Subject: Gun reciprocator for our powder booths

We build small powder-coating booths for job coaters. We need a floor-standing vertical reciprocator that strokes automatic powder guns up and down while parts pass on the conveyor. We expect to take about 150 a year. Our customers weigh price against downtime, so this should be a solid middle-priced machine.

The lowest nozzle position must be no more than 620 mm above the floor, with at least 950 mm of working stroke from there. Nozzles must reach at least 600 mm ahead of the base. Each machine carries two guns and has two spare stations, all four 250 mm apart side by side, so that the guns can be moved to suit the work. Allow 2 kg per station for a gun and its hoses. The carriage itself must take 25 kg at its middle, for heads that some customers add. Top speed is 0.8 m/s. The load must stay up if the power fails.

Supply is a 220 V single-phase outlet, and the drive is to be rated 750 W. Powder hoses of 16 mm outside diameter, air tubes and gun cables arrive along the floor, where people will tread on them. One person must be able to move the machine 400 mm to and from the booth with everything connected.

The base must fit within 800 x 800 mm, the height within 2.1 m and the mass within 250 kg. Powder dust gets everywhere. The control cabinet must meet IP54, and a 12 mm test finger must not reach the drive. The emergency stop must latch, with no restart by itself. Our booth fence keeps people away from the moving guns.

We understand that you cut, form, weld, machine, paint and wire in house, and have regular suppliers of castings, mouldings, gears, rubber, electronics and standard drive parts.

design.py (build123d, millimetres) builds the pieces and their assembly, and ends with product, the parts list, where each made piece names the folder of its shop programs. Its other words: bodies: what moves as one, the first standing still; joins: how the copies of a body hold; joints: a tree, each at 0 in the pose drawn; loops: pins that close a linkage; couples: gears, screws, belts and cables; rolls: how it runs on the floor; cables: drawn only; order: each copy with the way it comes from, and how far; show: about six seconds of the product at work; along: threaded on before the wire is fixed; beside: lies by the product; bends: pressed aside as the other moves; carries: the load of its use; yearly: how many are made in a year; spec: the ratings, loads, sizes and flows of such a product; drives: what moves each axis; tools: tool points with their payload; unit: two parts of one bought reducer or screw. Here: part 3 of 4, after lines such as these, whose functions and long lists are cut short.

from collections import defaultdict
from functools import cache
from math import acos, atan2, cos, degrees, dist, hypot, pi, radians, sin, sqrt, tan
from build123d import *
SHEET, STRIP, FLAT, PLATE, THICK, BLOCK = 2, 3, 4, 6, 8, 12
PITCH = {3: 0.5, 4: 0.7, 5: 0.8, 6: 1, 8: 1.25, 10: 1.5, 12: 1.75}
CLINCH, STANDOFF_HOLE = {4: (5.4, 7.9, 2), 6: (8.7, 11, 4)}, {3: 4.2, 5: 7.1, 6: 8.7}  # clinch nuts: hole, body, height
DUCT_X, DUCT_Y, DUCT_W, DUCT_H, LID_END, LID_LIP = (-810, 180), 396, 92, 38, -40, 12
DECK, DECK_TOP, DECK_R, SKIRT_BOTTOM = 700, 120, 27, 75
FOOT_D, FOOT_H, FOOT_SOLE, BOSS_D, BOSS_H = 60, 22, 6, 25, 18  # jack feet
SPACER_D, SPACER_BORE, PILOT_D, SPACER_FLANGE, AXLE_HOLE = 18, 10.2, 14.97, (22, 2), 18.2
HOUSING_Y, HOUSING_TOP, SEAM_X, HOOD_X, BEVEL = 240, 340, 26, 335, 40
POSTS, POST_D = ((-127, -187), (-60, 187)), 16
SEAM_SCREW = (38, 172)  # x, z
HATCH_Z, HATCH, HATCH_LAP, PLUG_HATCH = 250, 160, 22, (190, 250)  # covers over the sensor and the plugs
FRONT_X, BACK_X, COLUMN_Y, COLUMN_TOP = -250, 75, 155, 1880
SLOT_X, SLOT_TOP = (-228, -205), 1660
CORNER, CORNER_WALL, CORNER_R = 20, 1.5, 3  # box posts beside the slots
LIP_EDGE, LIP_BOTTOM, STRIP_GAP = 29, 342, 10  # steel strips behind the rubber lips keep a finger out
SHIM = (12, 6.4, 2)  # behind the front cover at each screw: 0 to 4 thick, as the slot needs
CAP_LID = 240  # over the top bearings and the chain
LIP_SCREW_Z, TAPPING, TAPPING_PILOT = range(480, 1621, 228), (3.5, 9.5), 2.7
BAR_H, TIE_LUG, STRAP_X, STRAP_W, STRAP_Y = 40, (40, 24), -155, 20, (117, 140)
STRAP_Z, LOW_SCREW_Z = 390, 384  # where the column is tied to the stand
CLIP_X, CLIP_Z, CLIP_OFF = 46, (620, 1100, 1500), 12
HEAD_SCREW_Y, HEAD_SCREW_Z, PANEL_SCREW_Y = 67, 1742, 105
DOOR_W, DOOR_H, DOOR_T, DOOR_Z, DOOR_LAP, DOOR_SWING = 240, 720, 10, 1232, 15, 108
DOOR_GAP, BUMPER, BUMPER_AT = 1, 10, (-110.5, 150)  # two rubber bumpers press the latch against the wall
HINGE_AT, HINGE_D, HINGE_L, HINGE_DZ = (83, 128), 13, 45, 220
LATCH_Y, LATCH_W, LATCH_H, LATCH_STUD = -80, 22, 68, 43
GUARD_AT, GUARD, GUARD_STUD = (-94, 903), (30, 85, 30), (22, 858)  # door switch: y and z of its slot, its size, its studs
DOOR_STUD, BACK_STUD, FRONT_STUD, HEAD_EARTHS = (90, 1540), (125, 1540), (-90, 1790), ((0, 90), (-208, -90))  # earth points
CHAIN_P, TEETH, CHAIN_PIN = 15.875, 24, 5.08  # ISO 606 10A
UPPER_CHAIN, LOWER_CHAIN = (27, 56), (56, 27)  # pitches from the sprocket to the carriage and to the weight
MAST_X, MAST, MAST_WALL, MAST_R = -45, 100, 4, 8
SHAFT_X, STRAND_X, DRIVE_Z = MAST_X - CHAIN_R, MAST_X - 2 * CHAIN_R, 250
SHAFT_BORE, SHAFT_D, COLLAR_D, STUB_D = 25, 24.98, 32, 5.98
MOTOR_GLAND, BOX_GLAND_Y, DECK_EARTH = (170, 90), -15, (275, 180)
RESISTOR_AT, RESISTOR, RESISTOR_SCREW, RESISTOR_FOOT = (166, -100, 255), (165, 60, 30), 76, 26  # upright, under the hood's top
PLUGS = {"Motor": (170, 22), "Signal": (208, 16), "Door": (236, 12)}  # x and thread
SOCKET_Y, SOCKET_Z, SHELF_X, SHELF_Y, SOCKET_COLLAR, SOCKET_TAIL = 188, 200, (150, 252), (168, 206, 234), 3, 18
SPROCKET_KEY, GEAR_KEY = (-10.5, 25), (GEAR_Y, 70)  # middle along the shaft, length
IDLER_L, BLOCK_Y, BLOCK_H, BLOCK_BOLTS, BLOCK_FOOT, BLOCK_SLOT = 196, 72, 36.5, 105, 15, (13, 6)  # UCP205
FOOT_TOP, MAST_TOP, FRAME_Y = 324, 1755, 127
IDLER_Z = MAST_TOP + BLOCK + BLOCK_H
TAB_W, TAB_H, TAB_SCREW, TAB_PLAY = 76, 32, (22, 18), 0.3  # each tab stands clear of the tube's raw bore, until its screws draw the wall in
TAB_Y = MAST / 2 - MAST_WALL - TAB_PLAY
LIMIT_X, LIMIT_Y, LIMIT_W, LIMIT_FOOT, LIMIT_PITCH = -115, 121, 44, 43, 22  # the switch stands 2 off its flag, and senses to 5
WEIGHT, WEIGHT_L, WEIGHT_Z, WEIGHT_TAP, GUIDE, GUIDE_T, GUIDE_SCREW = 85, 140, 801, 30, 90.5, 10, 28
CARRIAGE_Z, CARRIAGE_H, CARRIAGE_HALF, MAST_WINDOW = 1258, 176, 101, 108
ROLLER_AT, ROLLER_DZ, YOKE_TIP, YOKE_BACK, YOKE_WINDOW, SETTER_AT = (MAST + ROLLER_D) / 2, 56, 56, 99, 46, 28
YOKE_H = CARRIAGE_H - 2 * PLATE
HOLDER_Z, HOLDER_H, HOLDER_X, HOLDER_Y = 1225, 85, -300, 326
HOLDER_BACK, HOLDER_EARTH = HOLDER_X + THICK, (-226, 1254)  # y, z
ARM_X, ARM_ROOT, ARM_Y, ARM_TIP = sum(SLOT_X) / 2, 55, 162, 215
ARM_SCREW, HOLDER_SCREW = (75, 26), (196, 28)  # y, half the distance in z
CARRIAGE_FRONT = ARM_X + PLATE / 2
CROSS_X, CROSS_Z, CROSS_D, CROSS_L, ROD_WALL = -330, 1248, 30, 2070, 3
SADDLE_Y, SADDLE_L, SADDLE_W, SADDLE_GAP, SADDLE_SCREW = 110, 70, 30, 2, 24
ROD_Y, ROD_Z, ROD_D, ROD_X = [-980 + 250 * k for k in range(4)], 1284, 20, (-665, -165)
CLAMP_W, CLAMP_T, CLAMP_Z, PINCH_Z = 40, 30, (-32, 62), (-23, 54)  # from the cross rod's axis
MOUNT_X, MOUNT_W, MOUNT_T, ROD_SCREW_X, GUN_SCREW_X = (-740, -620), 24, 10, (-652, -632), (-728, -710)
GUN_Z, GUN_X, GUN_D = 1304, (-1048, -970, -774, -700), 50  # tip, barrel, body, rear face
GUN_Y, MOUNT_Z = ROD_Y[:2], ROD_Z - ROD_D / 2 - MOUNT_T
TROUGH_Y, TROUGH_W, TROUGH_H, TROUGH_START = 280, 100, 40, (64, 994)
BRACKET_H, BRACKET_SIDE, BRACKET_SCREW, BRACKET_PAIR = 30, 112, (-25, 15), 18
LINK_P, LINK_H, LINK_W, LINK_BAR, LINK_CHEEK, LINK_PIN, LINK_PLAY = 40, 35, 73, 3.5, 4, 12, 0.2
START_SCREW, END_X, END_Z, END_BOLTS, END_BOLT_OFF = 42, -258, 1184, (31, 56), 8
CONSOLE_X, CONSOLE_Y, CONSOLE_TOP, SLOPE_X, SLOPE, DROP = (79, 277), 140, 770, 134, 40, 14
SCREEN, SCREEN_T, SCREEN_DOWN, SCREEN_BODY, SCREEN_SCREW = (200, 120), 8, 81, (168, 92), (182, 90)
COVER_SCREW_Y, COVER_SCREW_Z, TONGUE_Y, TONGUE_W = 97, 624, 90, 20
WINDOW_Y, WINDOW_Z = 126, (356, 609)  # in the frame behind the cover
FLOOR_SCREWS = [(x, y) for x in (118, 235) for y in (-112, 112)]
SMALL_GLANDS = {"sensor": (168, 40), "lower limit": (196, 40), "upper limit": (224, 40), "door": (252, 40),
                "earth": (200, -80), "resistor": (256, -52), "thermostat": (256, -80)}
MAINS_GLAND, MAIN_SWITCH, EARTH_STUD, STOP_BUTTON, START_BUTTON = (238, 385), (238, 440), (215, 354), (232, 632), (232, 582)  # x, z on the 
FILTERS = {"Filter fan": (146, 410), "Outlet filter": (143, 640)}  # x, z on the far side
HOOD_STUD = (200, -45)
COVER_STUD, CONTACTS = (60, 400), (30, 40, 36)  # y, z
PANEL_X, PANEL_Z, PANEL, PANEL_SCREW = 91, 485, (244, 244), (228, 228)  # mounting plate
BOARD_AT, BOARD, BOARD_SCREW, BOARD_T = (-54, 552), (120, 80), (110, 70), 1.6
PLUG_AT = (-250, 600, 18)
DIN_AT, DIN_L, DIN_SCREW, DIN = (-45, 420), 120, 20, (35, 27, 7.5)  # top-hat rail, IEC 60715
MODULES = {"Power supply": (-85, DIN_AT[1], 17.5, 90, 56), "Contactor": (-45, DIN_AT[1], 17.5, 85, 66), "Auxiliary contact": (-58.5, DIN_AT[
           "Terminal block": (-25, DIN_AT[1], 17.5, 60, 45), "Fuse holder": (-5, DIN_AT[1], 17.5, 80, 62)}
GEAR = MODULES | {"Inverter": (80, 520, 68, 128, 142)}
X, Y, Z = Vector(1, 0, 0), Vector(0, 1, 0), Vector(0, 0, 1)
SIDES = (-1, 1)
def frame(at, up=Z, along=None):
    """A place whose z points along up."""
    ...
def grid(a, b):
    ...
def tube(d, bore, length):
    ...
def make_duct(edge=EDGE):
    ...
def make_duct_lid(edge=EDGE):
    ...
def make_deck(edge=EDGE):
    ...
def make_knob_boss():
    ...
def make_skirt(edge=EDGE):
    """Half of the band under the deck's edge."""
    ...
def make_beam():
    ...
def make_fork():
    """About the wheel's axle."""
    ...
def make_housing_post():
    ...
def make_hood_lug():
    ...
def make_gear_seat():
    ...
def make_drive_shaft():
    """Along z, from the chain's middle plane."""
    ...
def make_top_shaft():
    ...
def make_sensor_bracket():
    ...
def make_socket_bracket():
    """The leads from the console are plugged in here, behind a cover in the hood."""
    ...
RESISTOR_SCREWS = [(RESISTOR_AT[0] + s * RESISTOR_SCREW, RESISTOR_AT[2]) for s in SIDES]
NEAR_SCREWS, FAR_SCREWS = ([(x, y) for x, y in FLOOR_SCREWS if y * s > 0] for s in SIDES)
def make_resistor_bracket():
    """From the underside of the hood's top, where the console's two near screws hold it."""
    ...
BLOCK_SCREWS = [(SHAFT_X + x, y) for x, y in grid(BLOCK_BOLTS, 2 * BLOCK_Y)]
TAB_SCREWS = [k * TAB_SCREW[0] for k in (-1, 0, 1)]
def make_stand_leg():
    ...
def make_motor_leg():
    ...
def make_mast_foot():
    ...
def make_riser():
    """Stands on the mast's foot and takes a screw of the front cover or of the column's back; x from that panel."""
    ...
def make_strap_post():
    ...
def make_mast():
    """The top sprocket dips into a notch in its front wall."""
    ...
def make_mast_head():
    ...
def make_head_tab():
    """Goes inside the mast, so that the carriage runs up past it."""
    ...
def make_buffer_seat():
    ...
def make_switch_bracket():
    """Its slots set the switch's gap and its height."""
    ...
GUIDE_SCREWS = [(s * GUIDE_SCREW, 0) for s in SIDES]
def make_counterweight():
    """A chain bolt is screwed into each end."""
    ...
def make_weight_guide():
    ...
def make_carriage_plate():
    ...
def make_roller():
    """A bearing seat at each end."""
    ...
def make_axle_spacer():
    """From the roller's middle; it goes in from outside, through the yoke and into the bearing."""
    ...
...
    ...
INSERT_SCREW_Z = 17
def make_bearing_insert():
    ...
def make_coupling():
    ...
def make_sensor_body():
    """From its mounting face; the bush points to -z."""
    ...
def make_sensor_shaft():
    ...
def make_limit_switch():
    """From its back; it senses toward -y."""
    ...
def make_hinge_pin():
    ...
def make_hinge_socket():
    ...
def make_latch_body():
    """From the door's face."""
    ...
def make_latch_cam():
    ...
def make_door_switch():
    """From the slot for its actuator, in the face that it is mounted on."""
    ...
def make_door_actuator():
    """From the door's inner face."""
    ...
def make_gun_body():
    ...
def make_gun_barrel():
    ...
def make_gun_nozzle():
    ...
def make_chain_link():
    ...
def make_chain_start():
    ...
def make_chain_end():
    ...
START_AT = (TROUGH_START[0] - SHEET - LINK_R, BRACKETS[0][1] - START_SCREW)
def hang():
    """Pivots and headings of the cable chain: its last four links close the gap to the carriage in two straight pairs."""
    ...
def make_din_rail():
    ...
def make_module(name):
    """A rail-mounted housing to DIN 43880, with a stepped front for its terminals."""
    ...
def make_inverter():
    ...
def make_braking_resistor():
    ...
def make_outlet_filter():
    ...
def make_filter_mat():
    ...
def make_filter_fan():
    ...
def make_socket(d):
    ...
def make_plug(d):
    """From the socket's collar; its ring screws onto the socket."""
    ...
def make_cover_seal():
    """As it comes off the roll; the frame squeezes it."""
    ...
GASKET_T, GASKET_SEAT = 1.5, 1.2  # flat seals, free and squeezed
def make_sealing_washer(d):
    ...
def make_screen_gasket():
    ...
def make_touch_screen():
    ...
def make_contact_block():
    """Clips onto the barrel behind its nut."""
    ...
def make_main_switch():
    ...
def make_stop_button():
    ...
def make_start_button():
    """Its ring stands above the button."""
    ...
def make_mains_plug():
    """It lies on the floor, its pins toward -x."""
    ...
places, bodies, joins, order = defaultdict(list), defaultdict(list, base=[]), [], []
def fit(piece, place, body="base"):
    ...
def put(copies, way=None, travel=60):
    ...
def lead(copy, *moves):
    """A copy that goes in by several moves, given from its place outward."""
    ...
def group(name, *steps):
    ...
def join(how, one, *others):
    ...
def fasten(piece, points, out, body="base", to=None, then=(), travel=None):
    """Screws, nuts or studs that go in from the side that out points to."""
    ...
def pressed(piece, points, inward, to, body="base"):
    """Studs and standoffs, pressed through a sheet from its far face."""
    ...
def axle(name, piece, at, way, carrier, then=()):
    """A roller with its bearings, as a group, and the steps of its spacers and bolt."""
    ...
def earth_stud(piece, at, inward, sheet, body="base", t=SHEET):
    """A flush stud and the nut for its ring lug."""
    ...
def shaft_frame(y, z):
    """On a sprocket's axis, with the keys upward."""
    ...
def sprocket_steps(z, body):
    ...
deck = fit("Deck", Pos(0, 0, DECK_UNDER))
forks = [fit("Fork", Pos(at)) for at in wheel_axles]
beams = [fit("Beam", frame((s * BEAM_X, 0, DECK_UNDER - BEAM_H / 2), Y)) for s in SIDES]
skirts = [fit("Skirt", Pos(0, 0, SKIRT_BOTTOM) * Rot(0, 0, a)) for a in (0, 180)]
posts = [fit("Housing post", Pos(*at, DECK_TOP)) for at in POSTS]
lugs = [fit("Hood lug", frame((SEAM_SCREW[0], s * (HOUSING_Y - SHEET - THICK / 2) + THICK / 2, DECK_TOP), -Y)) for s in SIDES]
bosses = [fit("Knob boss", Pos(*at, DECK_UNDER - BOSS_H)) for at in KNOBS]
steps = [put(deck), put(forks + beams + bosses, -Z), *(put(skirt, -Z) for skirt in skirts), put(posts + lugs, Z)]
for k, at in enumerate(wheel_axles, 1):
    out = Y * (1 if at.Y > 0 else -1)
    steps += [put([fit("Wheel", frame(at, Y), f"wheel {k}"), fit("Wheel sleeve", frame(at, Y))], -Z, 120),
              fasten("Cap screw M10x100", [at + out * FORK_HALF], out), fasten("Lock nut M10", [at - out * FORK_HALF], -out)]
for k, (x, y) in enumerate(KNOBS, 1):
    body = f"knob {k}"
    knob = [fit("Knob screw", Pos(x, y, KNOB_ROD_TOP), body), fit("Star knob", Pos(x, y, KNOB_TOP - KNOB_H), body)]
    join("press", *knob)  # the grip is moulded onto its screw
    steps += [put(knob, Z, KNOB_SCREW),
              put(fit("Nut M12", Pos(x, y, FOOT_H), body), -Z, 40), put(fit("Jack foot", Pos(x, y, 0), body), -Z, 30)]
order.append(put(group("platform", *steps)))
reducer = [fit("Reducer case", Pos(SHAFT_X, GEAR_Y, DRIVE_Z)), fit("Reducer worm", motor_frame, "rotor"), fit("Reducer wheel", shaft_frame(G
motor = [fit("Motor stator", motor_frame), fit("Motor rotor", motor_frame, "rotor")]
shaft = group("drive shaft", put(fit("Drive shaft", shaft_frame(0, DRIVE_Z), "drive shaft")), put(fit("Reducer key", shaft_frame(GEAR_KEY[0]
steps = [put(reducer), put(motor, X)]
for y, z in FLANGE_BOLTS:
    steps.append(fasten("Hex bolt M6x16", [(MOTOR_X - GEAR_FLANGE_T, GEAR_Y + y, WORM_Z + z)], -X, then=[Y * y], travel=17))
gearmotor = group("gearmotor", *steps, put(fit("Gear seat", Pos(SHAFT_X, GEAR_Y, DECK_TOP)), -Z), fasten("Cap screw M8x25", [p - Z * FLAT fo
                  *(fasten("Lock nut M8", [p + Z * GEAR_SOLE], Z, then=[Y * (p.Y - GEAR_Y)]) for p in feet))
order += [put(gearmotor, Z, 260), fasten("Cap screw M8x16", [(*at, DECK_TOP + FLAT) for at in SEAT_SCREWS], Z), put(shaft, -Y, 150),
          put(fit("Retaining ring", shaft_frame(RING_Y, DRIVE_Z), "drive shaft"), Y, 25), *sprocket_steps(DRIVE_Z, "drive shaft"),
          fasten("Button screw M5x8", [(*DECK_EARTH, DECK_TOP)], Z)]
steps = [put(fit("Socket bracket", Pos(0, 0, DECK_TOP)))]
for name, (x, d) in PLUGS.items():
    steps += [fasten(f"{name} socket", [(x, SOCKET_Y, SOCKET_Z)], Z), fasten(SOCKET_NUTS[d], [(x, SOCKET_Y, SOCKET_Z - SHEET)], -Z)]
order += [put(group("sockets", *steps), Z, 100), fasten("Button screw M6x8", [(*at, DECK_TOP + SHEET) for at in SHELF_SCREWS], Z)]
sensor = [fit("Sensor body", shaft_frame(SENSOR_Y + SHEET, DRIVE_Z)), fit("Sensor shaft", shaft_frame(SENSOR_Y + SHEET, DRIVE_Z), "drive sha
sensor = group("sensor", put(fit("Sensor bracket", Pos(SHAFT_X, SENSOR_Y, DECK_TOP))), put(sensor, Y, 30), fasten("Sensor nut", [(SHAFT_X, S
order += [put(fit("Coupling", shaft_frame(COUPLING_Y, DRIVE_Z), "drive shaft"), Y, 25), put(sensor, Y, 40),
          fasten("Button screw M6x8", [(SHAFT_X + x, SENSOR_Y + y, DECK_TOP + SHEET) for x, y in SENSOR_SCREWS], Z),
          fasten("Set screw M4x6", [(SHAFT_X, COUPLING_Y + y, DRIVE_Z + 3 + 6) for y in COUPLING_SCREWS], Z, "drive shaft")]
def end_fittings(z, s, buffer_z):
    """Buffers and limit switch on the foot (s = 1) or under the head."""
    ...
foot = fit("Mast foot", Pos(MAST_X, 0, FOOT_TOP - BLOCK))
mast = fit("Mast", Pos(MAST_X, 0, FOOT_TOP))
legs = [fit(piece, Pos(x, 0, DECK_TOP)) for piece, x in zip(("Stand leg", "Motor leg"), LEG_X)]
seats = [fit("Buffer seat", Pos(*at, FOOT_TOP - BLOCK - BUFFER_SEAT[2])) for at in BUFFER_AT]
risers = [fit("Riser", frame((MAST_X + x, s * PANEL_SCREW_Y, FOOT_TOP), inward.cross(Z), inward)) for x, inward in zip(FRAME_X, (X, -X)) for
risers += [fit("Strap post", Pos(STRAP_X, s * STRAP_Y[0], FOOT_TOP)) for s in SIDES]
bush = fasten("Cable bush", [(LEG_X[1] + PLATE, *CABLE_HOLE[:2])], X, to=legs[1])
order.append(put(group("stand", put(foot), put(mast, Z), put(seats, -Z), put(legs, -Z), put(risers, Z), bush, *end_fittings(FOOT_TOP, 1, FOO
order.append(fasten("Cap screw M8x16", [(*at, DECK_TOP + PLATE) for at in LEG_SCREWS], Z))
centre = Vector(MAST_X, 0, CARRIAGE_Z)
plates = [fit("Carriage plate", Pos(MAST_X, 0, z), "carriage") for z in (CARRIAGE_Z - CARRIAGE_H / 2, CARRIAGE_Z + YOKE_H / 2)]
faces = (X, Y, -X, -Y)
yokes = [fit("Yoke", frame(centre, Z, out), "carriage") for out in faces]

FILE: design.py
flag = fit("Switch flag", frame((LIMIT_X, CARRIAGE_HALF, CARRIAGE_Z), -Y), "carriage")
uprights = [fit("Carriage post", frame((CARRIAGE_FRONT, s * ARM_SCREW[0], CARRIAGE_Z), X), "carriage") for s in SIDES]
for plate in plates:
    join("weld", plate, *yokes, flag, *uprights)
steps = [put(plates[0]), put(yokes + [flag] + uprights, Z), put(plates[1], Z)]
roller_axles = [(centre + out * ROLLER_AT + Z * s * ROLLER_DZ, out, s) for out in faces for s in SIDES]
for k, (at, out, s) in enumerate(roller_axles, 1):
    unit, bolt = axle(f"roller {k}", "Roller", at, X if out.Y else -Y, "carriage", () if out.X > 0 else (X * -58, Y * (out.Y or 1) * 80))
    steps += [put(unit, out, 50), *bolt]
for out in faces:
    spots = [centre + Z.cross(out) * a + Z * b for a, b in grid(2 * SETTER_AT, 2 * ROLLER_DZ)]
    nuts = fasten("Nut M4", [p + out * YOKE_BACK for p in spots], out, "carriage")
    steps += [nuts, fasten("Set screw M4x25", [p + out * (ROLLER_AT + SPACER_D / 2 + 25) for p in spots], out, "carriage")]
order.append(put(group("carriage", *steps), Z, 700))

# 6. Head, top shaft, upper chain and counterweight are joined on the bench and lowered as one: the weight into the mast, a chain bolt into the carriage.
# The lower chain is linked to the weight's eye, which stands out under the mast's foot when the weight is down. The nuts in the carriage tension both lengths.
CARRIAGE_EYES = (DRIVE_Z + LOWER_CHAIN[0] * CHAIN_P, IDLER_Z - UPPER_CHAIN[0] * CHAIN_P)
WEIGHT_EYES = (DRIVE_Z + LOWER_CHAIN[1] * CHAIN_P, IDLER_Z - UPPER_CHAIN[1] * CHAIN_P)


def chain_bolt(name, x, eye, nut, s, body):
    """With the plain nut that locks it."""
    return group(name, put(fit("Chain bolt", frame((x, 0, eye), Z * s), body)), put(fit("Nut M10", frame((x, 0, nut), Z * s), body), Z * -s, 50))


steps = [put(fit("Counterweight", Pos(MAST_X, 0, WEIGHT_Z), "counterweight"))]
for s, eye in zip(SIDES, WEIGHT_EYES):
    z = WEIGHT_Z + s * WEIGHT_L / 2
    steps += [put(chain_bolt(f"weight bolt {s + 1}", MAST_X, eye, z, s, "counterweight"), Z * s, 30),
              put(fit("Weight guide", frame((MAST_X, 0, z), Z * s), "counterweight"), Z * s),
              fasten("Large washer", [(MAST_X + x, y, z + s * GUIDE_T) for x, y in GUIDE_SCREWS], Z * s, "counterweight"),
              fasten("Button screw M6x20", [(MAST_X + x, y, z + s * (GUIDE_T + LARGE_WASHER[2])) for x, y in GUIDE_SCREWS], Z * s, "counterweight")]
weight = group("counterweight", *steps)
tension_bolts = [chain_bolt(f"tension bolt {s + 1}", STRAND_X, eye, CARRIAGE_Z + s * CARRIAGE_H / 2, s, "carriage") for s, eye in zip(SIDES, CARRIAGE_EYES)]
HEAD_TOP = MAST_TOP + BLOCK
steps = [put(fit("Top shaft", shaft_frame(0, IDLER_Z), "top shaft")), *sprocket_steps(IDLER_Z, "top shaft")]
for s in SIDES:
    unit = [fit("Pillow block", Pos(SHAFT_X, s * BLOCK_Y, HEAD_TOP)), fit("Bearing insert", frame((SHAFT_X, s * BLOCK_Y, IDLER_Z), Y * s, Z), "top shaft")]
    steps += [put(unit, Y * s), fasten("Set screw M6x6", [(SHAFT_X, s * (BLOCK_Y + INSERT_SCREW_Z), IDLER_Z + SHAFT_D / 2 + 6)], Z, "top shaft")]
idler = group("top shaft", *steps)
head = fit("Mast head", Pos(MAST_X, 0, MAST_TOP))
tabs = [fit("Head tab", frame((MAST_X, y, MAST_TOP), Y)) for y in (-TAB_Y, TAB_Y - THICK)]
lugs = [fit("Head lug", frame((BACK_X - SHEET, s * HEAD_SCREW_Y, MAST_TOP), -X)) for s in SIDES]
join("weld", head, *tabs, *lugs)
unit = group("head", put(head), put(tabs + lugs, -Z), *end_fittings(MAST_TOP, -1, MAST_TOP), fasten("Button screw M5x8", [(*at, HEAD_TOP) for at in HEAD_EARTHS], Z),
             put(idler, Z, 100), fasten("Washer M10", [(*at, HEAD_TOP + BLOCK_FOOT) for at in BLOCK_SCREWS], Z),
             fasten("Cap screw M10x30", [(*at, HEAD_TOP + BLOCK_FOOT + WASHER[2]) for at in BLOCK_SCREWS], Z),
             put(weight, -Z), put(tension_bolts[1], -Z), {"put": [fit("Upper chain", frame((SHAFT_X, 0, IDLER_Z), -Y))], "in_place": "threaded"})
order += [put(unit, Z, MAST_TOP - WEIGHT_EYES[0] + 20),
          *(fasten("Button screw M4x12", [(MAST_X + x, s * MAST / 2, MAST_TOP - TAB_SCREW[1]) for x in TAB_SCREWS], Y * s) for s in SIDES),
          put(tension_bolts[0], -Z), {"put": [fit("Lower chain", frame((SHAFT_X, 0, DRIVE_Z), Y))], "in_place": "threaded"},
          *(fasten("Lock nut M10", [(STRAND_X, 0, CARRIAGE_Z + s * YOKE_H / 2)], Z * -s, "carriage", then=[X * -50], travel=40) for s in SIDES)]

# 7. Housings, column, door and front cover.
front = fit("Housing front", frame((FRONT_X, 0, DECK_TOP), X))
near, far = (fit(piece, Pos(0, 0, DECK_TOP)) for piece in ("Housing near", "Housing far"))
join("weld", front, near, far)
unit = group("front housing", put(front), put([near, far], X), fasten("Clinch nut M6", [(x, HOUSING_Y - SHEET, z) for x, z in HATCH_SCREWS], -Y, to=far))
order += [put(unit, -X, 450), fasten("Button screw M6x10", [(*at, HOUSING_TOP) for at in POSTS], Z),
          put(fit("Sensor cover", frame((SHAFT_X, HOUSING_Y, HATCH_Z), Y)), Y), fasten("Button screw M6x10", [(x, HOUSING_Y + SHEET, z) for x, z in HATCH_SCREWS], Y)]

DOOR_FACE = BACK_X + DOOR_GAP + DOOR_T
door = fit("Door", frame((DOOR_FACE, 0, DOOR_Z), X), "door")
sockets = [fit("Hinge socket", Pos(*HINGE_AT, DOOR_Z + s * HINGE_DZ), "door") for s in SIDES]
join("weld", door, *sockets)
latch = [fit(piece, frame((DOOR_FACE, LATCH_Y, DOOR_Z), X), body) for piece, body in (("Latch body", "door"), ("Latch cam", "latch"))]
bumpers = [fit("Door bumper", frame((DOOR_FACE - SHEET, BUMPER_AT[0], DOOR_Z + s * BUMPER_AT[1]), X), "door") for s in SIDES]
join("glue", door, *bumpers)
unit = group("door", put(door), put(sockets, Y), put(bumpers, -X), pressed("Stud M4x12", [(DOOR_FACE, LATCH_Y, DOOR_Z + s * LATCH_STUD) for s in SIDES], -X, door, "door"),
             *earth_stud("Door earth stud", (DOOR_FACE, *DOOR_STUD), -X, door, "door"), pressed("Actuator stud", [(DOOR_FACE, *at) for at in ACTUATOR_STUDS], -X, door, "door"),
             put(fit("Door actuator", frame((DOOR_FACE - SHEET, *GUARD_AT), X), "door"), -X, 20),
             fasten("Lock nut M4", [(DOOR_FACE - 2 * SHEET, *at) for at in ACTUATOR_STUDS], -X, "door"))
hanging = [{"put": [unit], "turn": {"at": [*HINGE_AT, 0], "axis": list(Z), "angle": 60}, "from": list(Z), "travel": 40},
           put(latch, -X), fasten("Nut M4", [(DOOR_FACE - SHEET - 2, LATCH_Y, DOOR_Z + s * LATCH_STUD) for s in SIDES], -X, "door")]
back = fit("Column back", frame((BACK_X - SHEET, 0, HOUSING_TOP), X))
cap = fit("Column cap", Pos(0, 0, COLUMN_TOP - SHEET))
pins = [fit("Hinge pin", Pos(*HINGE_AT, DOOR_Z + s * HINGE_DZ)) for s in SIDES]
join("weld", back, cap, *pins)


def slot_edge_steps(s, face, out):
    """A rubber lip under its steel strip, on a post's inner face; out points from the slot to the post."""
    lip = "Slot lip" if out.cross(Z).Y * s > 0 else "Slot lip mirrored"
    layers = [fit(piece, frame((ARM_X, s * (face - k * SHEET), LIP_BOTTOM), out.cross(Z), out)) for piece, k in ((lip, 0.5), ("Slot strip", 1.5))]
    slot_lips[s].append(layers[0])
    screws = [(ARM_X + out.X * LIP_SCREW, s * (face - 2 * SHEET), z) for z in LIP_SCREW_Z]
    return [*(put(layer, Y * -s, 15) for layer in layers), fasten("Tapping screw", screws, Y * -s)]


INSIDE_Y, LID_SCREWS, clips, slot_lips = COLUMN_Y - SHEET, cover_screws(CAP_LID, (SHAFT_X, 0)), [], defaultdict(list)
steps = [put(back), put(pins, X), pressed("Switch stud", [(BACK_X, *at) for at in GUARD_STUDS], -X, back), *earth_stud("Column earth stud", (BACK_X, *BACK_STUD), -X, back)]
for s in SIDES:
    side = fit("Column side", frame((0, s * (COLUMN_Y - SHEET / 2) + SHEET / 2, HOUSING_TOP), -Y))
    post = fit("Column post", frame((SLOT_X[1] + CORNER / 2, s * (INSIDE_Y - CORNER / 2), HOUSING_TOP), Z, Y * -s))
    bars = [fit("Column bar", frame((0, s * (INSIDE_Y - THICK / 2), z), -Y)) for _, z in BRACKETS]
    lug = fit("Side lug", frame((STRAP_X, s * INSIDE_Y, STRAP_Z - THICK), Z, X * -s))
    join("weld", side, back, post, cap, lug, *bars)
    join("weld", back, *bars)
    join("weld", post, *bars)
    steps += [put(side, Y * s), put(bars + [lug], -X, 300), put(post, -X)]
    clips.append([fit("Cable clip", frame((CLIP_X, s * INSIDE_Y, z), Y * -s)) for z in (CLIP_Z if s > 0 else CLIP_Z[:1])])
    join("glue", side, *clips[-1])
steps += [put(group("cap", put(cap), fasten("Clinch nut M6", [(*at, COLUMN_TOP - SHEET) for at in LID_SCREWS], -Z, to=cap)), Z),
          *(step for s, row in zip(SIDES, clips) for step in (put(row, Y * -s, 30), *slot_edge_steps(s, INSIDE_Y - CORNER, X))),
          put(fit("Door switch", frame((BACK_X - SHEET, *GUARD_AT), X)), -X), fasten("Lock nut M4", [(BACK_X - SHEET - GUARD[2], *at) for at in GUARD_STUDS], -X)]
order += [lead(group("column", *steps, *hanging), Z * 25, X * 400),
          fasten("Cap screw M6x12", [(BACK_X, s * HEAD_SCREW_Y, HEAD_SCREW_Z) for s in SIDES], X),
          fasten("Button screw M6x10", [(BACK_X, s * PANEL_SCREW_Y, LOW_SCREW_Z) for s in SIDES], X)]
for s in SIDES:
    leave = [Y * -35 * s, X * -150]
    order += [lead(fit("Side strap", Pos(STRAP_X, s * sum(STRAP_Y) / 2, STRAP_Z)), Z * 20, *leave),
              fasten("Button screw M6x12", [(STRAP_X, s * y, STRAP_Z + FLAT) for y in STRAP_Y], Z, then=leave),
              put(fit("Holder arm", frame((ARM_X, 0, HOLDER_Z), Z * s), "carriage"), -X, 100),
              fasten("Cap screw M10x20", [(ARM_X - PLATE / 2, s * ARM_SCREW[0], HOLDER_Z + z * ARM_SCREW[1]) for z in SIDES], -X, "carriage")]
panel = fit("Front panel", frame((FRONT_X, 0, HOUSING_TOP), X))
posts = [fit("Front post", frame((SLOT_X[0] - CORNER / 2, s * (COLUMN_Y - CORNER / 2), HOUSING_TOP), Z, Y * -s)) for s in SIDES]
join("weld", panel, *posts)
unit = group("front cover", put(panel), *earth_stud("Stud M5x16", (FRONT_X, *FRONT_STUD), X, panel), put(posts, X),
             *(step for s in SIDES for step in slot_edge_steps(s, COLUMN_Y - CORNER, -X)))
order += [fasten("Cover shim", [(FRONT_X + SHEET + SHIM[2], y, z) for y, z in PANEL_SCREWS], -X),
          put(unit, -X, 120), fasten("Button screw M6x12", [(FRONT_X, y, z) for y, z in PANEL_SCREWS], -X),
          put(fit("Cap lid", Pos(SHAFT_X, 0, COLUMN_TOP)), Z), fasten("Button screw M6x10", [(*at, COLUMN_TOP + SHEET) for at in LID_SCREWS], Z)]

# 8. The console is welded, wired and screwed to the hood, which slides in under the column. Its three leads are then plugged in through the hood's far side.
shell, roof, floor = (fit(piece, Pos(0, 0, HOUSING_TOP)) for piece in ("Console shell", "Console roof", "Console floor"))
rebate = fit("Console frame", frame((SEAL_X - FLAT, 0, HOUSING_TOP), X))
join("weld", shell, roof, floor, rebate)
join("weld", rebate, roof, floor)
screen_frame, OUT = Pos(0, 0, HOUSING_TOP) * SCREEN_PLANE.location, X * 200
steps = [put(shell), pressed("Standoff M5x12", [(CONSOLE_X[0], y, z) for y, z in PANEL_POSTS], X, shell),
         pressed("Stud M5x16", [(EARTH_STUD[0], CONSOLE_Y, EARTH_STUD[1])], -Y, shell),
         fasten("Clinch nut M4", [(x, CONSOLE_Y - SHEET, z) for x, z in FILTER_SCREWS], -Y, to=shell),
         put(group("console floor", put(floor), fasten("Clinch nut M6", [(*at, HOUSING_TOP + SHEET) for at in FLOOR_SCREWS], Z, to=floor)), -Z),
         put(group("console frame", put(rebate), pressed("Standoff M6x8", [(SEAL_X - FLAT, s * COVER_SCREW_Y, COVER_SCREW_Z) for s in SIDES], X, rebate)), X),
         put(roof, Z), fasten("Lock nut M5", [(EARTH_STUD[0], CONSOLE_Y - SHEET, EARTH_STUD[1])], -Y, then=[Z * 30, OUT]),
         *(put(fit(piece, screen_frame), SCREEN_PLANE.z_dir) for piece in ("Screen gasket", "Touch screen")),
         fasten("Button screw M4x8", [(screen_frame * Pos(x, y, -SHEET)).position for x, y in grid(*SCREEN_SCREW)], -SCREEN_PLANE.z_dir, then=[Z * -160, OUT])]


def sealed(piece, d, points, out, **way):
    """A gland or panel device on its sealing washer."""
    return [fasten(f"Sealing washer M{d}", points, out, **way), fasten(piece, [Vector(p) + out * GASKET_SEAT for p in points], out, **way)]


def panel_device(piece, at, then):
    at = Vector(at[0], CONSOLE_Y, at[1])
    steps = [*sealed(piece, 22, [at], Y, travel=30), fasten("Panel nut", [at - Y * SHEET], -Y, then=[Y * -5, *then])]
    return steps + [lead(fit(f"{piece} contacts", frame(at + Y * GASKET_SEAT, Y)), Y * -15, *then)]


plate = fit("Mounting plate", frame((PANEL_X, 0, PANEL_Z), X))
BOARD_X = PANEL_X + 10
rail = fit("DIN rail", frame((PANEL_X + SHEET, *DIN_AT), X))
modules = [fit(name, frame((PANEL_X + SHEET, y, z), X)) for name, (y, z, *_) in MODULES.items()]
for module in modules:
    join("snap", module, rail)
unit = group("switchgear", put(plate), pressed("Standoff M3x10", [(PANEL_X, y, z) for y, z in BOARD_POSTS], X, plate),
             fasten("Clinch nut M4", [(PANEL_X, y, z) for y, z in DRIVE_SCREWS + DIN_SCREWS], -X, to=plate),
             put(fit("Control board", frame((BOARD_X, *BOARD_AT), X)), X), fasten("Button screw M3x6", [(BOARD_X + BOARD_T, y, z) for y, z in BOARD_POSTS], X),
             put(rail, X), fasten("Button screw M4x8", [(PANEL_X + SHEET + 1, y, z) for y, z in DIN_SCREWS], X),
             *(put(module, X) for module in modules),
             put(fit("Inverter", frame((PANEL_X + SHEET, *GEAR["Inverter"][:2]), X)), X),
             fasten("Button screw M4x8", [(PANEL_X + SHEET + 4, y, z) for y, z in DRIVE_SCREWS], X, then=[X * 140]))
steps += [*panel_device("Stop button", STOP_BUTTON, [Z * -80, OUT]), put(unit, X, 220), fasten("Button screw M5x10", [(PANEL_X + SHEET, y, z) for y, z in PANEL_POSTS], X)]

for d, points in ((16, [MOTOR_GLAND]), (12, SMALL_GLANDS.values())):
    steps += [*sealed(f"Gland M{d}", d, [(*at, HOUSING_TOP + SHEET) for at in points], Z, then=[Z * 30, OUT]),
              fasten(f"Gland nut M{d}", [(*at, HOUSING_TOP) for at in points], -Z)]
steps += [*sealed("Gland M16", 16, [(MAINS_GLAND[0], CONSOLE_Y, MAINS_GLAND[1])], Y),
          fasten("Gland nut M16", [(MAINS_GLAND[0], CONSOLE_Y - SHEET, MAINS_GLAND[1])], -Y, then=[OUT]),
          *panel_device("Main switch", MAIN_SWITCH, [OUT]),
          *panel_device("Start button", START_BUTTON, [OUT]),
          *(put([fit(piece, frame((x, CONSOLE_Y, z), Y)) for piece in (name, f"{name} mat")], Y) for name, (x, z) in FILTERS.items()),
          fasten("Button screw M4x8", [(x, CONSOLE_Y + 4, z) for x, z in FILTER_SCREWS], Y)]
console = group("console", *steps)
hood = fit("Hood", Pos(0, 0, DECK_TOP))
near, far = (fit(piece, frame((0, y, DECK_TOP), -Y)) for piece, y in (("Hood side", SHEET - HOUSING_Y), ("Hood far side", HOUSING_Y)))
join("weld", hood, near, far)
PLUG_SCREWS, RESISTOR_Y = cover_screws(HATCH, PLUG_HATCH), RESISTOR_AT[1]
bracket = fit("Resistor bracket", Pos(0, 0, HOUSING_TOP - SHEET))
resistor = group("resistor", put(bracket), fasten("Clinch nut M4", [(x, RESISTOR_Y - SHEET, z) for x, z in RESISTOR_SCREWS], -Y, to=bracket),
                 put(fit("Braking resistor", frame(RESISTOR_AT, Y)), Y), fasten("Button screw M4x8", [(x, RESISTOR_Y + 2, z) for x, z in RESISTOR_SCREWS], Y))
unit = group("hood", put(hood), *earth_stud("Stud M5x16", (*HOOD_STUD, HOUSING_TOP), -Z, hood), put(near, -Y), put(far, Y),
             fasten("Clinch nut M6", [(x, HOUSING_Y - SHEET, z) for x, z in PLUG_SCREWS], -Y, to=far),
             put(console, Z), fasten("Button screw M6x10", [(*at, HOUSING_TOP - SHEET) for at in FAR_SCREWS], -Z),
             put(resistor, -Z, 220), fasten("Button screw M6x12", [(*at, HOUSING_TOP - 2 * SHEET) for at in NEAR_SCREWS], -Z))
COVER_TILT = 8
cover = fit("Console cover", frame((COVER_X, 0, HOUSING_TOP), X))
seal = fit("Cover seal", frame((COVER_X, 0, sum(WINDOW_Z) / 2), -X))
join("glue", cover, seal)
cover = group("console cover", put(cover), *earth_stud("Stud M5x16", (COVER_X + STRIP, *COVER_STUD), -X, cover, t=STRIP), put(seal, -X))
order += [put(unit, X, 400), *(fasten("Button screw M6x10", [(SEAM_SCREW[0], s * HOUSING_Y, SEAM_SCREW[1])], Y * s) for s in SIDES),
          *(fasten(f"{name} plug", [(x, SOCKET_Y, SOCKET_Z + SOCKET_COLLAR)], Z, then=[Y * 100], travel=15) for name, (x, _) in PLUGS.items()),
          lead(fit("Plug cover", frame((PLUG_HATCH[0], HOUSING_Y, PLUG_HATCH[1]), Y)), Y * 15, Z * 200),
          fasten("Button screw M6x10", [(x, HOUSING_Y + SHEET, z) for x, z in PLUG_SCREWS], Y),
          put(cover, Z.rotate(Axis.Y, COVER_TILT), 30) | {"turn": {"at": [COVER_X + STRIP, 0, HOUSING_TOP - 1], "axis": list(Y), "angle": COVER_TILT}},
          fasten("Button screw M6x10", [(COVER_X + STRIP, s * COVER_SCREW_Y, COVER_SCREW_Z) for s in SIDES], X)]

# 9. Hose troughs.
for s in SIDES:
    order += [put([fit("Trough bracket", frame((x, s * COLUMN_Y, z), Z * s)) for x, z in BRACKETS], Y * s),
              fasten("Button screw M6x16", [(x, s * (COLUMN_Y + THICK), z) for x, z in BRACKET_SCREWS], Y * s)]
    trough = fit("Trough floor", Pos(TROUGH_START[0], s * TROUGH_Y, TROUGH_START[1]))
    cheeks = [fit("Trough cheek", frame((TROUGH_START[0], s * TROUGH_Y + y, TROUGH_START[1]), -Y)) for y in (SHEET - TROUGH_W / 2, TROUGH_W / 2)]
    join("weld", trough, *cheeks)
    order.append(put(group(f"trough {s + 1}", put(trough), put(cheeks[0], -Y), put(cheeks[1], Y)), Y * s, 130))
    order.append(fasten("Button screw M6x10", [(BRACKETS[1][0] + SHEET, s * TROUGH_Y + y * BRACKET_PAIR, BRACKETS[1][1]) for y in SIDES], X))
order.append(fasten("Button screw M6x10", [(TROUGH_START[0] - SHEET, TROUGH_Y + y * BRACKET_PAIR, BRACKETS[0][1]) for y in SIDES], -X))

# 10. Holder, cable chain, rods and guns.
bolts = [Vector(HOLDER_X, y, HOLDER_Z + z) for y, z in grid(2 * HOLDER_SCREW[0], 2 * HOLDER_SCREW[1])]
holder = [fit("Holder plate", frame((HOLDER_X, 0, HOLDER_Z), X), "carriage"), fit("Chain bracket", Pos(HOLDER_BACK, -TROUGH_Y, HOLDER_Z), "carriage")]
join("weld", *holder)
order += [put(group("holder", put(holder[0]), put(holder[1], X)), -X, 100), fasten("Cap screw M8x25", bolts, -X, "carriage"),
          fasten("Lock nut M8", [p + X * (THICK + PLATE) for p in bolts], X, "carriage"), fasten("Button screw M5x8", [(HOLDER_BACK, *HOLDER_EARTH)], X, "carriage")]
PIVOTS, HEADINGS = hang()
LINK_BODIES = [f"link {k}" for k in range(1, len(HEADINGS) + 1)] + ["chain end"]
LINK_FRAMES = [Pos(x, -TROUGH_Y, z) * Rot(0, -heading, 0) for (x, z), heading in zip(PIVOTS, HEADINGS + [90])]
links = [fit("Chain start", Pos(START_AT[0], -TROUGH_Y, START_AT[1]) * Rot(0, 90, 0))]
links += [fit("Chain link" if body != "chain end" else "Chain end", place, body) for place, body in zip(LINK_FRAMES, LINK_BODIES)]
END_PINS = [Vector(END_X - END_BOLT_OFF, -TROUGH_Y, END_Z + z) for z in END_BOLTS]
order += [*({"put": [link], "in_place": "opened"} for link in links),  # it comes with its links snapped together
          fasten("Button screw M6x12", [(TROUGH_START[0] - SHEET - LINK_BAR, -TROUGH_Y + y * BRACKET_PAIR, BRACKETS[0][1]) for y in SIDES], -X),
          fasten("Cap screw M4x90", [p - Y * SHROUD_HALF for p in END_PINS], -Y, "carriage"),
          fasten("Lock nut M4", [p + Y * SHROUD_HALF for p in END_PINS], Y, "carriage", travel=14)]

saddles = [[fit("Rod saddle", frame((CROSS_X, y * SADDLE_Y, CROSS_Z), Y, Z * s), "carriage") for y in SIDES] for s in (1, -1)]
cross = fit("Cross rod", frame((CROSS_X, -CROSS_L / 2, CROSS_Z), Y), "carriage")
join("clamp", cross, *saddles[0], *saddles[1])
order += [put(saddles[0], -X), put(cross, -X), put(saddles[1], -X),
          fasten("Cap screw M8x70", [(2 * CROSS_X - HOLDER_X, y, z) for y, z in SADDLE_SCREWS], -X, "carriage")]
for y in reversed(ROD_Y):
    clamp = fit("Cross clamp", Pos(CROSS_X, y, CROSS_Z), "carriage")
    rod = fit("Gun rod", frame((ROD_X[0], y, ROD_Z), X, Z), "carriage")
    join("clamp", clamp, cross, rod)
    order += [put(clamp, -Y, CROSS_L / 2 + y + 40), fasten("Cap screw M6x30", [(CROSS_X - CLAMP_W / 2, y, CROSS_Z + PINCH_Z[0])], -X, "carriage"),
              put(rod, -X, 220), fasten("Cap screw M6x30", [(CROSS_X, y + CLAMP_T / 2, CROSS_Z + PINCH_Z[1])], Y, "carriage"),
              fasten("Rod cap", [(ROD_X[1], y, ROD_Z)], X, "carriage", rod)]
order += [fasten("Cross rod plug", [(CROSS_X, s * CROSS_L / 2, CROSS_Z)], Y * s, "carriage", cross) for s in SIDES]
for y in GUN_Y:
    order += [put(fit("Gun mount", Pos(ROD_X[0], y, MOUNT_Z), "carriage"), -Z),
              fasten("Cap screw M5x30", [(x, y, ROD_Z + ROD_D / 2) for x in ROD_SCREW_X], Z, "carriage"),
              put([fit(piece, frame((GUN_X[3], y, GUN_Z), -X, Z), "carriage") for piece in ("Gun body", "Gun barrel", "Gun nozzle")], Z),
              fasten("Cap screw M5x20", [(x, y, MOUNT_Z) for x in GUN_SCREW_X], -Z, "carriage")]

# 11. On site the ducts are screwed to the floor beside the machine, the hoses go in and the lids go on.
beside = []
for k, s in enumerate(SIDES, 1):
    duct, lid = fit("Duct", Pos(DUCT_X[0], s * DUCT_Y, 0)), fit("Duct lid", Pos(DUCT_X[0], s * DUCT_Y, DUCT_H + SHEET))
    trim = fit("Edge trim", Pos(LID_END, s * DUCT_Y, DUCT_H + SHEET / 2))
    join("rests", lid, duct)
    join("clamp", lid, trim)
    beside += [duct, lid, trim]
    order += [put(duct, Y * s, 100), put(group(f"lid {k}", put(lid), put(trim, X, 20)), Z, 20)]
order.append(put(fit("Mains plug", Pos(PLUG_AT)), Z))

if __name__ == "__main__":
    assembly = Compound(children=[
        *[at * make_nut(10, collar=NYLOCK[10]) for at in places["Lock nut M10"]],  # Lock nut M10
        *[at * make_chain(*UPPER_CHAIN) for at in places["Upper chain"]],  # Upper chain
        *[at * make_chain(*LOWER_CHAIN) for at in places["Lower chain"]],  # Lower chain
        *[at * make_duct() for at in places["Duct"]],  # Duct
        *[at * make_deck() for at in places["Deck"]],  # Deck
        *[at * make_fork() for at in places["Fork"]],  # Fork
        *[at * make_beam() for at in places["Beam"]],  # Beam
        *[at * make_skirt() for at in places["Skirt"]],  # Skirt
        *[at * make_housing_post() for at in places["Housing post"]],  # Housing post
        *[at * make_hood_lug() for at in places["Hood lug"]],  # Hood lug
        *[at * make_knob_boss() for at in places["Knob boss"]],  # Knob boss
        *[at * make_wheel() for at in places["Wheel"]],  # Wheel
        *[at * make_outer_ring() for at in places["Bearing outer ring"]],  # Bearing outer ring
        *[at * make_inner_ring() for at in places["Bearing inner ring"]],  # Bearing inner ring
        *[at * make_axle_spacer() for at in places["Axle spacer"]],  # Axle spacer
        *[at * make_cap_screw(10, 100) for at in places["Cap screw M10x100"]],  # Cap screw M10x100
        *[at * make_wheel_sleeve() for at in places["Wheel sleeve"]],  # Wheel sleeve
        *[at * make_threaded_rod(12, KNOB_SCREW) for at in places["Knob screw"]],  # Knob screw
        *[at * make_star_knob() for at in places["Star knob"]],  # Star knob
        *[at * make_nut(12) for at in places["Nut M12"]],  # Nut M12
        *[at * make_jack_foot() for at in places["Jack foot"]],  # Jack foot
        *[at * make_reducer_case() for at in places["Reducer case"]],  # Reducer case
        *[at * make_reducer_worm() for at in places["Reducer worm"]],  # Reducer worm
        *[at * make_reducer_wheel() for at in places["Reducer wheel"]],  # Reducer wheel
        *[at * make_motor_stator() for at in places["Motor stator"]],  # Motor stator
        *[at * make_motor_rotor() for at in places["Motor rotor"]],  # Motor rotor
        *[at * make_drive_shaft() for at in places["Drive shaft"]],  # Drive shaft
        *[at * make_key(GEAR_KEY[1]) for at in places["Reducer key"]],  # Reducer key
        *[at * make_hex_bolt(6, 16) for at in places["Hex bolt M6x16"]],  # Hex bolt M6x16
        *[at * make_gear_seat() for at in places["Gear seat"]],  # Gear seat
        *[at * make_cap_screw(8, 25) for at in places["Cap screw M8x25"]],  # Cap screw M8x25
        *[at * make_nut(8, collar=NYLOCK[8]) for at in places["Lock nut M8"]],  # Lock nut M8
        *[at * make_retaining_ring() for at in places["Retaining ring"]],  # Retaining ring
        *[at * make_key(SPROCKET_KEY[1]) for at in places["Sprocket key"]],  # Sprocket key
        *[at * make_sprocket() for at in places["Sprocket"]],  # Sprocket
        *[at * make_set_screw(8, 12) for at in places["Set screw M8x12"]],  # Set screw M8x12
        *[at * make_braking_resistor() for at in places["Braking resistor"]],  # Braking resistor
        *[at * make_resistor_bracket() for at in places["Resistor bracket"]],  # Resistor bracket
        *[at * make_socket_bracket() for at in places["Socket bracket"]],  # Socket bracket
        *[at * make_socket(PLUGS["Motor"][1]) for at in places["Motor socket"]],  # Motor socket
        *[at * make_plug(PLUGS["Motor"][1]) for at in places["Motor plug"]],  # Motor plug
        *[at * make_socket(PLUGS["Signal"][1]) for at in places["Signal socket"]],  # Signal socket
        *[at * make_plug(PLUGS["Signal"][1]) for at in places["Signal plug"]],  # Signal plug
        *[at * make_socket(PLUGS["Door"][1]) for at in places["Door socket"]],  # Door socket
        *[at * make_plug(PLUGS["Door"][1]) for at in places["Door plug"]],  # Door plug
        *[at * make_button_screw(4, 8) for at in places["Button screw M4x8"]],  # Button screw M4x8
        *[at * make_button_screw(5, 8) for at in places["Button screw M5x8"]],  # Button screw M5x8
        *[at * make_sensor_body() for at in places["Sensor body"]],  # Sensor body
        *[at * make_sensor_shaft() for at in places["Sensor shaft"]],  # Sensor shaft
        *[at * make_sensor_bracket() for at in places["Sensor bracket"]],  # Sensor bracket
        *[at * make_nut(10, 5) for at in places["Sensor nut"]],  # Sensor nut
        *[at * make_coupling() for at in places["Coupling"]],  # Coupling
        *[at * make_button_screw(6, 8) for at in places["Button screw M6x8"]],  # Button screw M6x8
        *[at * make_set_screw(4, 6) for at in places["Set screw M4x6"]],  # Set screw M4x6
        *[at * make_mast_foot() for at in places["Mast foot"]],  # Mast foot
        *[at * make_mast() for at in places["Mast"]],  # Mast
        *[at * make_stand_leg() for at in places["Stand leg"]],  # Stand leg
        *[at * make_motor_leg() for at in places["Motor leg"]],  # Motor leg
        *[at * make_buffer_seat() for at in places["Buffer seat"]],  # Buffer seat
        *[at * make_riser() for at in places["Riser"]],  # Riser
        *[at * make_strap_post() for at in places["Strap post"]],  # Strap post
        *[at * make_cable_bush() for at in places["Cable bush"]],  # Cable bush
        *[at * make_switch_bracket() for at in places["Switch bracket"]],  # Switch bracket
        *[at * make_limit_switch() for at in places["Limit switch"]],  # Limit switch
        *[at * make_cap_screw(3, 20) for at in places["Cap screw M3x20"]],  # Cap screw M3x20
        *[at * make_nut(3, collar=NYLOCK[3]) for at in places["Lock nut M3"]],  # Lock nut M3
        *[at * make_buffer() for at in places["Buffer"]],  # Buffer
        *[at * make_button_screw(5, 10) for at in places["Button screw M5x10"]],  # Button screw M5x10
        *[at * make_cap_screw(8, 16) for at in places["Cap screw M8x16"]],  # Cap screw M8x16
        *[at * make_carriage_plate() for at in places["Carriage plate"]],  # Carriage plate
        *[at * make_yoke() for at in places["Yoke"]],  # Yoke
        *[at * make_switch_flag() for at in places["Switch flag"]],  # Switch flag
        *[at * make_carriage_post() for at in places["Carriage post"]],  # Carriage post
        *[at * make_roller() for at in places["Roller"]],  # Roller
        *[at * make_nut(4) for at in places["Nut M4"]],  # Nut M4
        *[at * make_set_screw(4, 25) for at in places["Set screw M4x25"]],  # Set screw M4x25
        *[at * make_counterweight() for at in places["Counterweight"]],  # Counterweight
        *[at * make_weight_guide() for at in places["Weight guide"]],  # Weight guide
        *[at * tube(*LARGE_WASHER) for at in places["Large washer"]],  # Large washer
        *[at * make_button_screw(6, 20) for at in places["Button screw M6x20"]],  # Button screw M6x20
        *[at * make_chain_bolt() for at in places["Chain bolt"]],  # Chain bolt
        *[at * make_mast_head() for at in places["Mast head"]],  # Mast head
        *[at * make_head_tab() for at in places["Head tab"]],  # Head tab
        *[at * make_side_lug() for at in places["Head lug"]],  # Head lug
        *[at * make_button_screw(4, 12) for at in places["Button screw M4x12"]],  # Button screw M4x12
        *[at * tube(*WASHER) for at in places["Washer M10"]],  # Washer M10
        *[at * make_cap_screw(10, 30) for at in places["Cap screw M10x30"]],  # Cap screw M10x30
        *[at * make_nut(10) for at in places["Nut M10"]],  # Nut M10
        *[at * make_top_shaft() for at in places["Top shaft"]],  # Top shaft
        *[at * make_pillow_block() for at in places["Pillow block"]],  # Pillow block
        *[at * make_bearing_insert() for at in places["Bearing insert"]],  # Bearing insert
        *[at * make_set_screw(6, 6) for at in places["Set screw M6x6"]],  # Set screw M6x6
        *[at * make_nut(5, collar=NYLOCK[5]) for at in places["Lock nut M5"]],  # Lock nut M5
        *[at * make_housing_front() for at in places["Housing front"]],  # Housing front
        *[at * make_housing_near() for at in places["Housing near"]],  # Housing near
        *[at * make_housing_far() for at in places["Housing far"]],  # Housing far
        *[at * make_clinch_nut(6) for at in places["Clinch nut M6"]],  # Clinch nut M6
        *[at * make_button_screw(6, 10) for at in places["Button screw M6x10"]],  # Button screw M6x10
        *[at * make_sensor_cover() for at in places["Sensor cover"]],  # Sensor cover
        *[at * make_door() for at in places["Door"]],  # Door
        *[at * make_hinge_socket() for at in places["Hinge socket"]],  # Hinge socket
        *[at * make_latch_body() for at in places["Latch body"]],  # Latch body
        *[at * make_latch_cam() for at in places["Latch cam"]],  # Latch cam
        *[at * make_bumper() for at in places["Door bumper"]],  # Door bumper
        *[at * make_stud(4, 12) for at in places["Stud M4x12"]],  # Stud M4x12
        *[at * make_stud(4, 12) for at in places["Actuator stud"]],  # Actuator stud
        *[at * make_stud(4, 40) for at in places["Switch stud"]],  # Switch stud
        *[at * make_stud(5, 16) for at in places["Door earth stud"]],  # Door earth stud
        *[at * make_stud(5, 16) for at in places["Column earth stud"]],  # Column earth stud
        *[at * make_door_actuator() for at in places["Door actuator"]],  # Door actuator
        *[at * make_door_switch() for at in places["Door switch"]],  # Door switch
        *[at * make_column_back() for at in places["Column back"]],  # Column back
        *[at * make_column_cap() for at in places["Column cap"]],  # Column cap
        *[at * make_cap_lid() for at in places["Cap lid"]],  # Cap lid
        *[at * make_cap_screw(6, 12) for at in places["Cap screw M6x12"]],  # Cap screw M6x12
        *[at * make_hinge_pin() for at in places["Hinge pin"]],  # Hinge pin
        *[at * make_column_side() for at in places["Column side"]],  # Column side
        *[at * make_column_post() for at in places["Column post"]],  # Column post
        *[at * make_column_bar() for at in places["Column bar"]],  # Column bar
        *[at * make_side_lug() for at in places["Side lug"]],  # Side lug
        *[at * make_cable_clip() for at in places["Cable clip"]],  # Cable clip
        *[at * make_side_strap() for at in places["Side strap"]],  # Side strap
        *[at * make_button_screw(6, 12) for at in places["Button screw M6x12"]],  # Button screw M6x12
        *[at * make_slot_lip(1) for at in places["Slot lip"]],  # Slot lip
        *[at * make_slot_lip(-1) for at in places["Slot lip mirrored"]],  # Slot lip mirrored
        *[at * make_slot_strip() for at in places["Slot strip"]],  # Slot strip
        *[at * make_tapping_screw(*TAPPING) for at in places["Tapping screw"]],  # Tapping screw
        *[at * make_holder_arm() for at in places["Holder arm"]],  # Holder arm
        *[at * make_cap_screw(10, 20) for at in places["Cap screw M10x20"]],  # Cap screw M10x20
        *[at * make_front_panel() for at in places["Front panel"]],  # Front panel
        *[at * tube(*SHIM) for at in places["Cover shim"]],  # Cover shim
        *[at * make_column_post() for at in places["Front post"]],  # Front post
        *[at * make_console_shell() for at in places["Console shell"]],  # Console shell
        *[at * make_console_roof() for at in places["Console roof"]],  # Console roof
        *[at * make_console_floor() for at in places["Console floor"]],  # Console floor
        *[at * make_console_frame() for at in places["Console frame"]],  # Console frame
        *[at * tube(STANDOFF_HOLE[5], 5, 12) for at in places["Standoff M5x12"]],  # Standoff M5x12

        *[at * make_stud(5, 16) for at in places["Stud M5x16"]],  # Stud M5x16
        *[at * tube(STANDOFF_HOLE[6], 6, 8) for at in places["Standoff M6x8"]],  # Standoff M6x8
        *[at * make_screen_gasket() for at in places["Screen gasket"]],  # Screen gasket
        *[at * make_touch_screen() for at in places["Touch screen"]],  # Touch screen
        *[at * make_mounting_plate() for at in places["Mounting plate"]],  # Mounting plate
        *[at * make_din_rail() for at in places["DIN rail"]],  # DIN rail
        *[at * make_module("Power supply") for at in places["Power supply"]],  # Power supply
        *[at * make_module("Contactor") for at in places["Contactor"]],  # Contactor
        *[at * make_module("Auxiliary contact") for at in places["Auxiliary contact"]],  # Auxiliary contact
        *[at * make_module("Fuse holder") for at in places["Fuse holder"]],  # Fuse holder
        *[at * make_module("Terminal block") for at in places["Terminal block"]],  # Terminal block
        *[at * tube(STANDOFF_HOLE[3], 3, 10) for at in places["Standoff M3x10"]],  # Standoff M3x10
        *[at * make_clinch_nut(4) for at in places["Clinch nut M4"]],  # Clinch nut M4
        *[at * make_control_board() for at in places["Control board"]],  # Control board
        *[at * make_button_screw(3, 6) for at in places["Button screw M3x6"]],  # Button screw M3x6
        *[at * make_inverter() for at in places["Inverter"]],  # Inverter
        *[at * make_sealing_washer(22) for at in places["Sealing washer M22"]],  # Sealing washer M22
        *[at * make_stop_button() for at in places["Stop button"]],  # Stop button
        *[at * make_nut(22, 6, 27) for at in places["Panel nut"]],  # Panel nut
        *[at * make_contact_block() for at in places["Stop button contacts"]],  # Stop button contacts
        *[at * make_start_button() for at in places["Start button"]],  # Start button
        *[at * make_contact_block() for at in places["Start button contacts"]],  # Start button contacts
        *[at * make_sealing_washer(16) for at in places["Sealing washer M16"]],  # Sealing washer M16
        *[at * make_gland(16, 9.2) for at in places["Gland M16"]],  # Gland M16
        *[at * make_nut(16, 8) for at in places["Gland nut M16"]],  # Gland nut M16
        *[at * make_sealing_washer(12) for at in places["Sealing washer M12"]],  # Sealing washer M12
        *[at * make_gland(12, 4.2) for at in places["Gland M12"]],  # Gland M12
        *[at * make_nut(12, 6) for at in places["Gland nut M12"]],  # Gland nut M12
        *[at * make_main_switch() for at in places["Main switch"]],  # Main switch
        *[at * make_contact_block() for at in places["Main switch contacts"]],  # Main switch contacts
        *[at * make_filter_fan() for at in places["Filter fan"]],  # Filter fan
        *[at * make_outlet_filter() for at in places["Outlet filter"]],  # Outlet filter
        *[at * make_filter_mat() for at in places["Filter fan mat"]],  # Filter fan mat
        *[at * make_filter_mat() for at in places["Outlet filter mat"]],  # Outlet filter mat
        *[at * make_hood() for at in places["Hood"]],  # Hood
        *[at * make_hood_side() for at in places["Hood side"]],  # Hood side
        *[at * make_hood_far_side() for at in places["Hood far side"]],  # Hood far side
        *[at * make_sensor_cover() for at in places["Plug cover"]],  # Plug cover
        *[at * make_console_cover() for at in places["Console cover"]],  # Console cover
        *[at * make_cover_seal() for at in places["Cover seal"]],  # Cover seal
        *[at * make_trough_bracket() for at in places["Trough bracket"]],  # Trough bracket
        *[at * make_button_screw(6, 16) for at in places["Button screw M6x16"]],  # Button screw M6x16
        *[at * make_trough_floor() for at in places["Trough floor"]],  # Trough floor
        *[at * make_trough_cheek() for at in places["Trough cheek"]],  # Trough cheek
        *[at * make_holder_plate() for at in places["Holder plate"]],  # Holder plate
        *[at * make_chain_bracket() for at in places["Chain bracket"]],  # Chain bracket
        *[at * make_chain_start() for at in places["Chain start"]],  # Chain start
        *[at * make_chain_link() for at in places["Chain link"]],  # Chain link
        *[at * make_chain_end() for at in places["Chain end"]],  # Chain end
        *[at * make_cap_screw(4, 90) for at in places["Cap screw M4x90"]],  # Cap screw M4x90
        *[at * make_nut(4, collar=NYLOCK[4]) for at in places["Lock nut M4"]],  # Lock nut M4
        *[at * make_rod_saddle() for at in places["Rod saddle"]],  # Rod saddle
        *[at * make_cross_rod() for at in places["Cross rod"]],  # Cross rod
        *[at * make_cap_screw(8, 70) for at in places["Cap screw M8x70"]],  # Cap screw M8x70
        *[at * make_cross_clamp() for at in places["Cross clamp"]],  # Cross clamp
        *[at * make_gun_rod() for at in places["Gun rod"]],  # Gun rod
        *[at * make_cap_screw(6, 30) for at in places["Cap screw M6x30"]],  # Cap screw M6x30
        *[at * make_rod_cap() for at in places["Rod cap"]],  # Rod cap
        *[at * make_tube_plug(CROSS_D) for at in places["Cross rod plug"]],  # Cross rod plug
        *[at * make_gun_mount() for at in places["Gun mount"]],  # Gun mount
        *[at * make_cap_screw(5, 30) for at in places["Cap screw M5x30"]],  # Cap screw M5x30
        *[at * make_gun_body() for at in places["Gun body"]],  # Gun body
        *[at * make_gun_barrel() for at in places["Gun barrel"]],  # Gun barrel
        *[at * make_gun_nozzle() for at in places["Gun nozzle"]],  # Gun nozzle
        *[at * make_cap_screw(5, 20) for at in places["Cap screw M5x20"]],  # Cap screw M5x20
        *[at * make_duct_lid() for at in places["Duct lid"]],  # Duct lid
        *[at * make_edge_trim() for at in places["Edge trim"]],  # Edge trim
        *[at * make_mains_plug() for at in places["Mains plug"]],  # Mains plug
    ])

YELLOW, WHITE, PALE, GREY = "#dba800 paint", "#d4d4d2 paint", "#a4a5ab paint", "#8c8c94 paint"
ZINC, BLACK, ALU = "zinc steel", "black plastic", "aluminium"
S235, DC01, C45, AL = "mild steel S235", "steel DC01", "steel C45", "aluminium 6061-T6"
MADE = {
    (DC01, GREY): ["Duct", "Duct lid"],
    (S235, YELLOW): ["Deck", "Skirt", "Beam", "Fork", "Knob boss", "Housing post", "Hood lug", "Column post", "Column bar", "Side lug", "Trough bracket"],
    (S235, WHITE): ["Front post", "Console frame", "Holder arm", "Holder plate", "Chain bracket"],
    (DC01, YELLOW): ["Housing front", "Housing near", "Housing far", "Sensor cover", "Column side", "Column back", "Column cap", "Cap lid", "Trough floor", "Trough cheek"],
    (DC01, WHITE): ["Hood", "Hood side", "Hood far side", "Plug cover", "Front panel", "Console shell", "Console roof", "Console floor", "Console cover"],
    (DC01, PALE): ["Door"],
    (DC01, ZINC): ["Sensor bracket", "Switch bracket", "Socket bracket", "Resistor bracket", "Mounting plate"],
    (DC01, "black paint"): ["Slot strip"],
    (S235, ZINC): ["Gear seat", "Stand leg", "Motor leg", "Mast foot", "Riser", "Strap post", "Mast", "Mast head", "Head tab", "Head lug", "Buffer seat", "Counterweight",
                   "Carriage plate", "Yoke", "Switch flag", "Carriage post", "Side strap"],
    (C45, "blackened steel"): ["Drive shaft", "Top shaft"],
    ("free-cutting steel 11SMnPb30", ZINC): ["Axle spacer"],
    ("PA6", "white plastic"): ["Roller"],
    ("acetal (POM)", "white plastic"): ["Weight guide"],
    (AL, ALU): ["Rod saddle", "Cross rod", "Cross clamp", "Gun rod"],
    (AL, "black paint"): ["Gun mount"],
    ("FR4", "green plastic"): ["Control board"],
}
pieces = {name: {"folder": name.lower().replace(" ", "_"), "material": material, "finish": finish} for (material, finish), names in MADE.items() for name in names}
for name, twin in (("Front post", "Column post"), ("Plug cover", "Sensor cover")):
    pieces[name]["folder"] = pieces[twin]["folder"]
STANDARDS = {"Cap screw": "ISO4762", "Button screw": "ISO7380", "Hex bolt": "ISO4017", "Set screw": "ISO4026", "Nut": "ISO4032",
             "Lock nut": "ISO10511", "Washer": "ISO7089", "Clinch nut": "CLINCH", "Standoff": "STANDOFF", "Stud": "STUD", "Gland": "GLAND"}
for name in places:
    kind, _, size = name.rpartition(" ")
    if kind in STANDARDS and size[0] == "M":
        pieces[name] = {"bought": f"{STANDARDS[kind]} {size}"}
pieces["Cap screw M6x12"]["finish"] = "blackened steel"
pieces["Stud M5x16"]["finish"] = WHITE  # the earth studs are coated with their sheets, their threads masked
for name, size, finish in (("Door earth stud", "M5x16", PALE), ("Actuator stud", "M4x12", PALE), ("Column earth stud", "M5x16", YELLOW), ("Switch stud", "M4x40", YELLOW)):
    pieces[name] = {"bought": f"STUD {size}", "finish": finish}


def thread(d, start, way, length, male=False, pitch=None):
    return {"male": male, "d": d, "pitch": pitch or PITCH[d], "from": list(Vector(start)), "to": list(Vector(start) + way * length)}


def bought(name, material, finish, grams=None, threads=None):
    return {"bought": name, "material": material, "finish": finish} | ({"grams": grams} if grams else {}) | ({"threads": threads} if threads else {})


pieces["Knob boss"]["threads"] = [thread(12, (0, 0, 0), Z, BOSS_H)]
MOTOR = "three-phase brake motor IEC 80 B14, 230 V 750 W 1400 rpm, spring brake 7.5 N m, IP55"
REDUCER = "worm gearbox NMRV050, 15:1, 80 B14 input"
WHEEL = "polyurethane wheel 100 x 40 on ball bearings, with axle sleeve for M10, 200 kg"
PILLOW, SENSOR = "pillow block bearing UCP205", "contactless magnetic angle sensor, absolute over 5 turns, 5 V 15 mA, 0.5 to 4.5 V out, shaft in ball bearings"
